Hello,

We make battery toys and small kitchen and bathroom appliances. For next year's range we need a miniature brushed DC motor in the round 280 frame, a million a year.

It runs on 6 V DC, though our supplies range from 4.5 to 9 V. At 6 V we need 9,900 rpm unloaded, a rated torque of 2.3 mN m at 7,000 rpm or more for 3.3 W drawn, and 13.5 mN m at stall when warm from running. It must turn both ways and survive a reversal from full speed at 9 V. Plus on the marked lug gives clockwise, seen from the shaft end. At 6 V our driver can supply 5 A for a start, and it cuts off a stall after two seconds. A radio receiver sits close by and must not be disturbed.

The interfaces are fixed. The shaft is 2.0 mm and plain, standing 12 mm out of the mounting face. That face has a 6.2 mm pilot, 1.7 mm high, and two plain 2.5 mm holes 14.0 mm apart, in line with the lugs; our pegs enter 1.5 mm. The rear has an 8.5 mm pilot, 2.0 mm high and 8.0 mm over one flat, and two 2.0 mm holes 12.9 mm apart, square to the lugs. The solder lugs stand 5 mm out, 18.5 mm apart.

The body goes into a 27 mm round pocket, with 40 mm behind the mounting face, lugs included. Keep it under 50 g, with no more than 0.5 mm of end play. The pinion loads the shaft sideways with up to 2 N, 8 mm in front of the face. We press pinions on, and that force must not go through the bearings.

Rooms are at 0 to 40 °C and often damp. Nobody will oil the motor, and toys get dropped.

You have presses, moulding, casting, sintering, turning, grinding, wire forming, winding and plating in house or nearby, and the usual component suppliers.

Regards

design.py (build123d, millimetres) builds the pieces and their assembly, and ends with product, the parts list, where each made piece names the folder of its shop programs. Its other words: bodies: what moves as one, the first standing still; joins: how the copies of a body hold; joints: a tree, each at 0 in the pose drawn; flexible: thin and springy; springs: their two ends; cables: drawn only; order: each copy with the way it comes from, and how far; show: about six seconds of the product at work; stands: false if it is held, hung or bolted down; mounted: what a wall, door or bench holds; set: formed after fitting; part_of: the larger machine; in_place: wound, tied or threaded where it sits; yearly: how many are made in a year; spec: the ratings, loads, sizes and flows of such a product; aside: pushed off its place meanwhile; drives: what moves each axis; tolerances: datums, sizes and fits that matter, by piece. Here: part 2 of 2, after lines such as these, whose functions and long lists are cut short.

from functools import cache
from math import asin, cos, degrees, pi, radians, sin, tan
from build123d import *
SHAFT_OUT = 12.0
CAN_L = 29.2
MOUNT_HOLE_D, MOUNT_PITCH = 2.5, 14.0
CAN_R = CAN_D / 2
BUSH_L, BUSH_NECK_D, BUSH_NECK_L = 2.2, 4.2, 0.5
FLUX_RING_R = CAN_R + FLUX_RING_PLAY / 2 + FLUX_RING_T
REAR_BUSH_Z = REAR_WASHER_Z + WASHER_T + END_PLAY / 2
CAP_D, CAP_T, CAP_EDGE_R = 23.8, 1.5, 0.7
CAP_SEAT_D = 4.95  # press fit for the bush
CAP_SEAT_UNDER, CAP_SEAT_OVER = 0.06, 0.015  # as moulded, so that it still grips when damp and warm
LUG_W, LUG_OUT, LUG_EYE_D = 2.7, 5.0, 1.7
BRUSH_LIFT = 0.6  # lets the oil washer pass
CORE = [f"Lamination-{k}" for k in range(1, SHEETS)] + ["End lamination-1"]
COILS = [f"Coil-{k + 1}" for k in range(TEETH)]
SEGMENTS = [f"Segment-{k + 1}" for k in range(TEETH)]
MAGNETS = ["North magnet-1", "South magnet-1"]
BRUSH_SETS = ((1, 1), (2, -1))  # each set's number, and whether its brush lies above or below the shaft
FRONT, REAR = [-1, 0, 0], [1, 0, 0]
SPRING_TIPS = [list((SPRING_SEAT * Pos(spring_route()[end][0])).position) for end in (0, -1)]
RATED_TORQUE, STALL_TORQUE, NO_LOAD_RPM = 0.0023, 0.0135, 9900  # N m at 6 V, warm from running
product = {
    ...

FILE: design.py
    "joints": [{"name": "rotor", "type": "hinge", "on": "stator", "moves": "rotor", "at": [0, 0, CAN_R], "axis": REAR}],
    # 105 turns round 55 microwebers a tooth give 5.6 mN m an ampere; friction and saturation take an eighth at stall.
    "drives": [{"joint": "rotor", "by": ["North magnet-1", "Coil-1"], "rated": RATED_TORQUE, "peak": STALL_TORQUE,
                "speed": NO_LOAD_RPM * 360 / 60, "brake": False}],
    "springs": [{"copy": "Magnet spring-1", "from": ["stator", SPRING_TIPS[0]], "to": ["stator", SPRING_TIPS[1]]}],
    # One rail: 6 V DC from the host's switch or H-bridge; 0.12 A unloaded, 0.55 A rated, 2.8 A stalled warm and 3.3 A cold.
    # A brush bridges two segments for 22 degrees in 60; a cold start there draws 4.2 A, which the driver must bear.
    # With plus on the lug by the pip, the shaft turns clockwise as seen from its tip.
    # The motor is sold without leads, and metal that touches closes its circuit: Terminal-1 (plus), Brush leaf-1,
    # Brush-1, a segment, the coils in delta, another segment, Brush-2, Brush leaf-2, Terminal-2.
    # A coil is 4.5 m of wire and 2.46 ohms cold: 1.64 ohms across the track, 1.84 at the lugs.
    # The varistor bridges each pair of segments. There is no brake, encoder or sensor.
    # A stall is borne for seconds only: the host has the fuse or current limit.
    "cables": [],
    "order": [
        {"group": "commutator", "steps": [
            {"put": ["Commutator sleeve-1"]},
            *[{"put": [segment], "from": REAR, "travel": 10} for segment in SEGMENTS],
            {"put": ["Segment ring-1"], "from": REAR, "travel": 8}]},
        {"group": "armature", "steps": [
            {"put": ["Shaft-1"]},
            # the shaft is guided in a sleeve and pressed in to a stop that places the core's rear face;
            # the die stacks and interlocks the sheets, and the stack is pressed on as one
            *[{"put": [sheet], "from": REAR, "travel": 30} for sheet in CORE],
            {"put": ["Insulator-1"], "from": FRONT, "travel": 22},
            {"put": ["Insulator-2"], "from": REAR, "travel": 20},
            {"put": ["@commutator"], "from": REAR, "travel": 15},
            # one unbroken wire runs through all three coils; here it ends at each hook
            *[{"put": [coil], "in_place": "wound"} for coil in COILS],
            {"put": ["Varistor-1"], "from": REAR, "travel": 12},
            # with all hot joints made, the track is skimmed true to the shaft and its gaps are brushed out
            # the dab of putty that then balances the rotor is not drawn
            {"put": ["Oil washer-1"], "from": REAR, "travel": 6},
            {"put": ["Spacer-1"], "from": FRONT, "travel": 16},
            {"put": ["Thrust washer-1"], "from": FRONT, "travel": 16},
            {"put": ["Thrust washer-2"], "from": REAR, "travel": 6}]},
        {"group": "field", "steps": [
            {"put": ["Can-1"]},
            # from the front, as the can's rim is flared
            {"put": ["Flux ring-1"], "from": FRONT, "travel": 24},
            {"put": ["Flanged bush-1"], "from": REAR, "travel": 32},
            # the north magnet goes on the side of the index notch
            {"put": MAGNETS, "from": REAR, "travel": 28},
            {"put": ["Magnet spring-1"], "from": REAR, "travel": 28}]},
        *[{"group": f"brush set {k}", "steps": [
            {"put": [f"Brush leaf-{k}"]},
            {"put": [f"Brush-{k}"], "from": [0, 0, -way], "travel": 8},
            {"put": [f"Damper-{k}"], "from": [0, 0, way], "travel": 3},
            {"put": [f"Terminal-{k}"], "from": [0, -way, 0], "travel": 3}]} for k, way in BRUSH_SETS],
        {"put": ["End cap-1"]},
        {"put": ["Bush-1"], "from": FRONT, "travel": 9},
        *[{"put": [f"@brush set {k}"], "from": FRONT, "travel": 12} for k, _ in BRUSH_SETS],
        # two fingers of the cap's nest reach over its rim and hold the leaves apart by their tails
        {"put": ["@armature"], "from": FRONT, "travel": 12,
         "aside": {f"{piece}-{k}": [0, 0, way * BRUSH_LIFT]
                   for piece in ("Brush leaf", "Brush", "Damper") for k, way in BRUSH_SETS}},
        {"put": ["@field"], "from": FRONT, "travel": 44},
    ],
    "show": [{"move": {"rotor": 1080}, "seconds": 3, "steady": True}, {"move": {"rotor": 0}, "seconds": 3, "steady": True}],
    # a round can rolls: the host holds it by its front face or in a cradle
    "stands": False,
    "mounted": ["Can-1"],
    "part_of": "toy or small appliance",
    "tolerances": {"End cap": {"features": [
        {"at": [CAP_SEAT_D / 2, 0, REAR_BUSH_Z + (BUSH_NECK_L + BUSH_L) / 2 - CAN_L],
         "size": [-CAP_SEAT_UNDER, CAP_SEAT_OVER]}]}},
    # the flux ring is open at the bottom, so it adds to the height on top only
    "spec": {"size": [SHAFT_OUT + CAN_L + CAP_T + LUG_OUT, 2 * FLUX_RING_R, CAN_R + FLUX_RING_R],
             "grams": 47, "volts": 6, "watts": 3.3,
             "mates": [["Can-1", f"PCD {MOUNT_PITCH:g}"]], "loads": [{"joint": "rotor", "newton_metres": STALL_TORQUE}]},
}
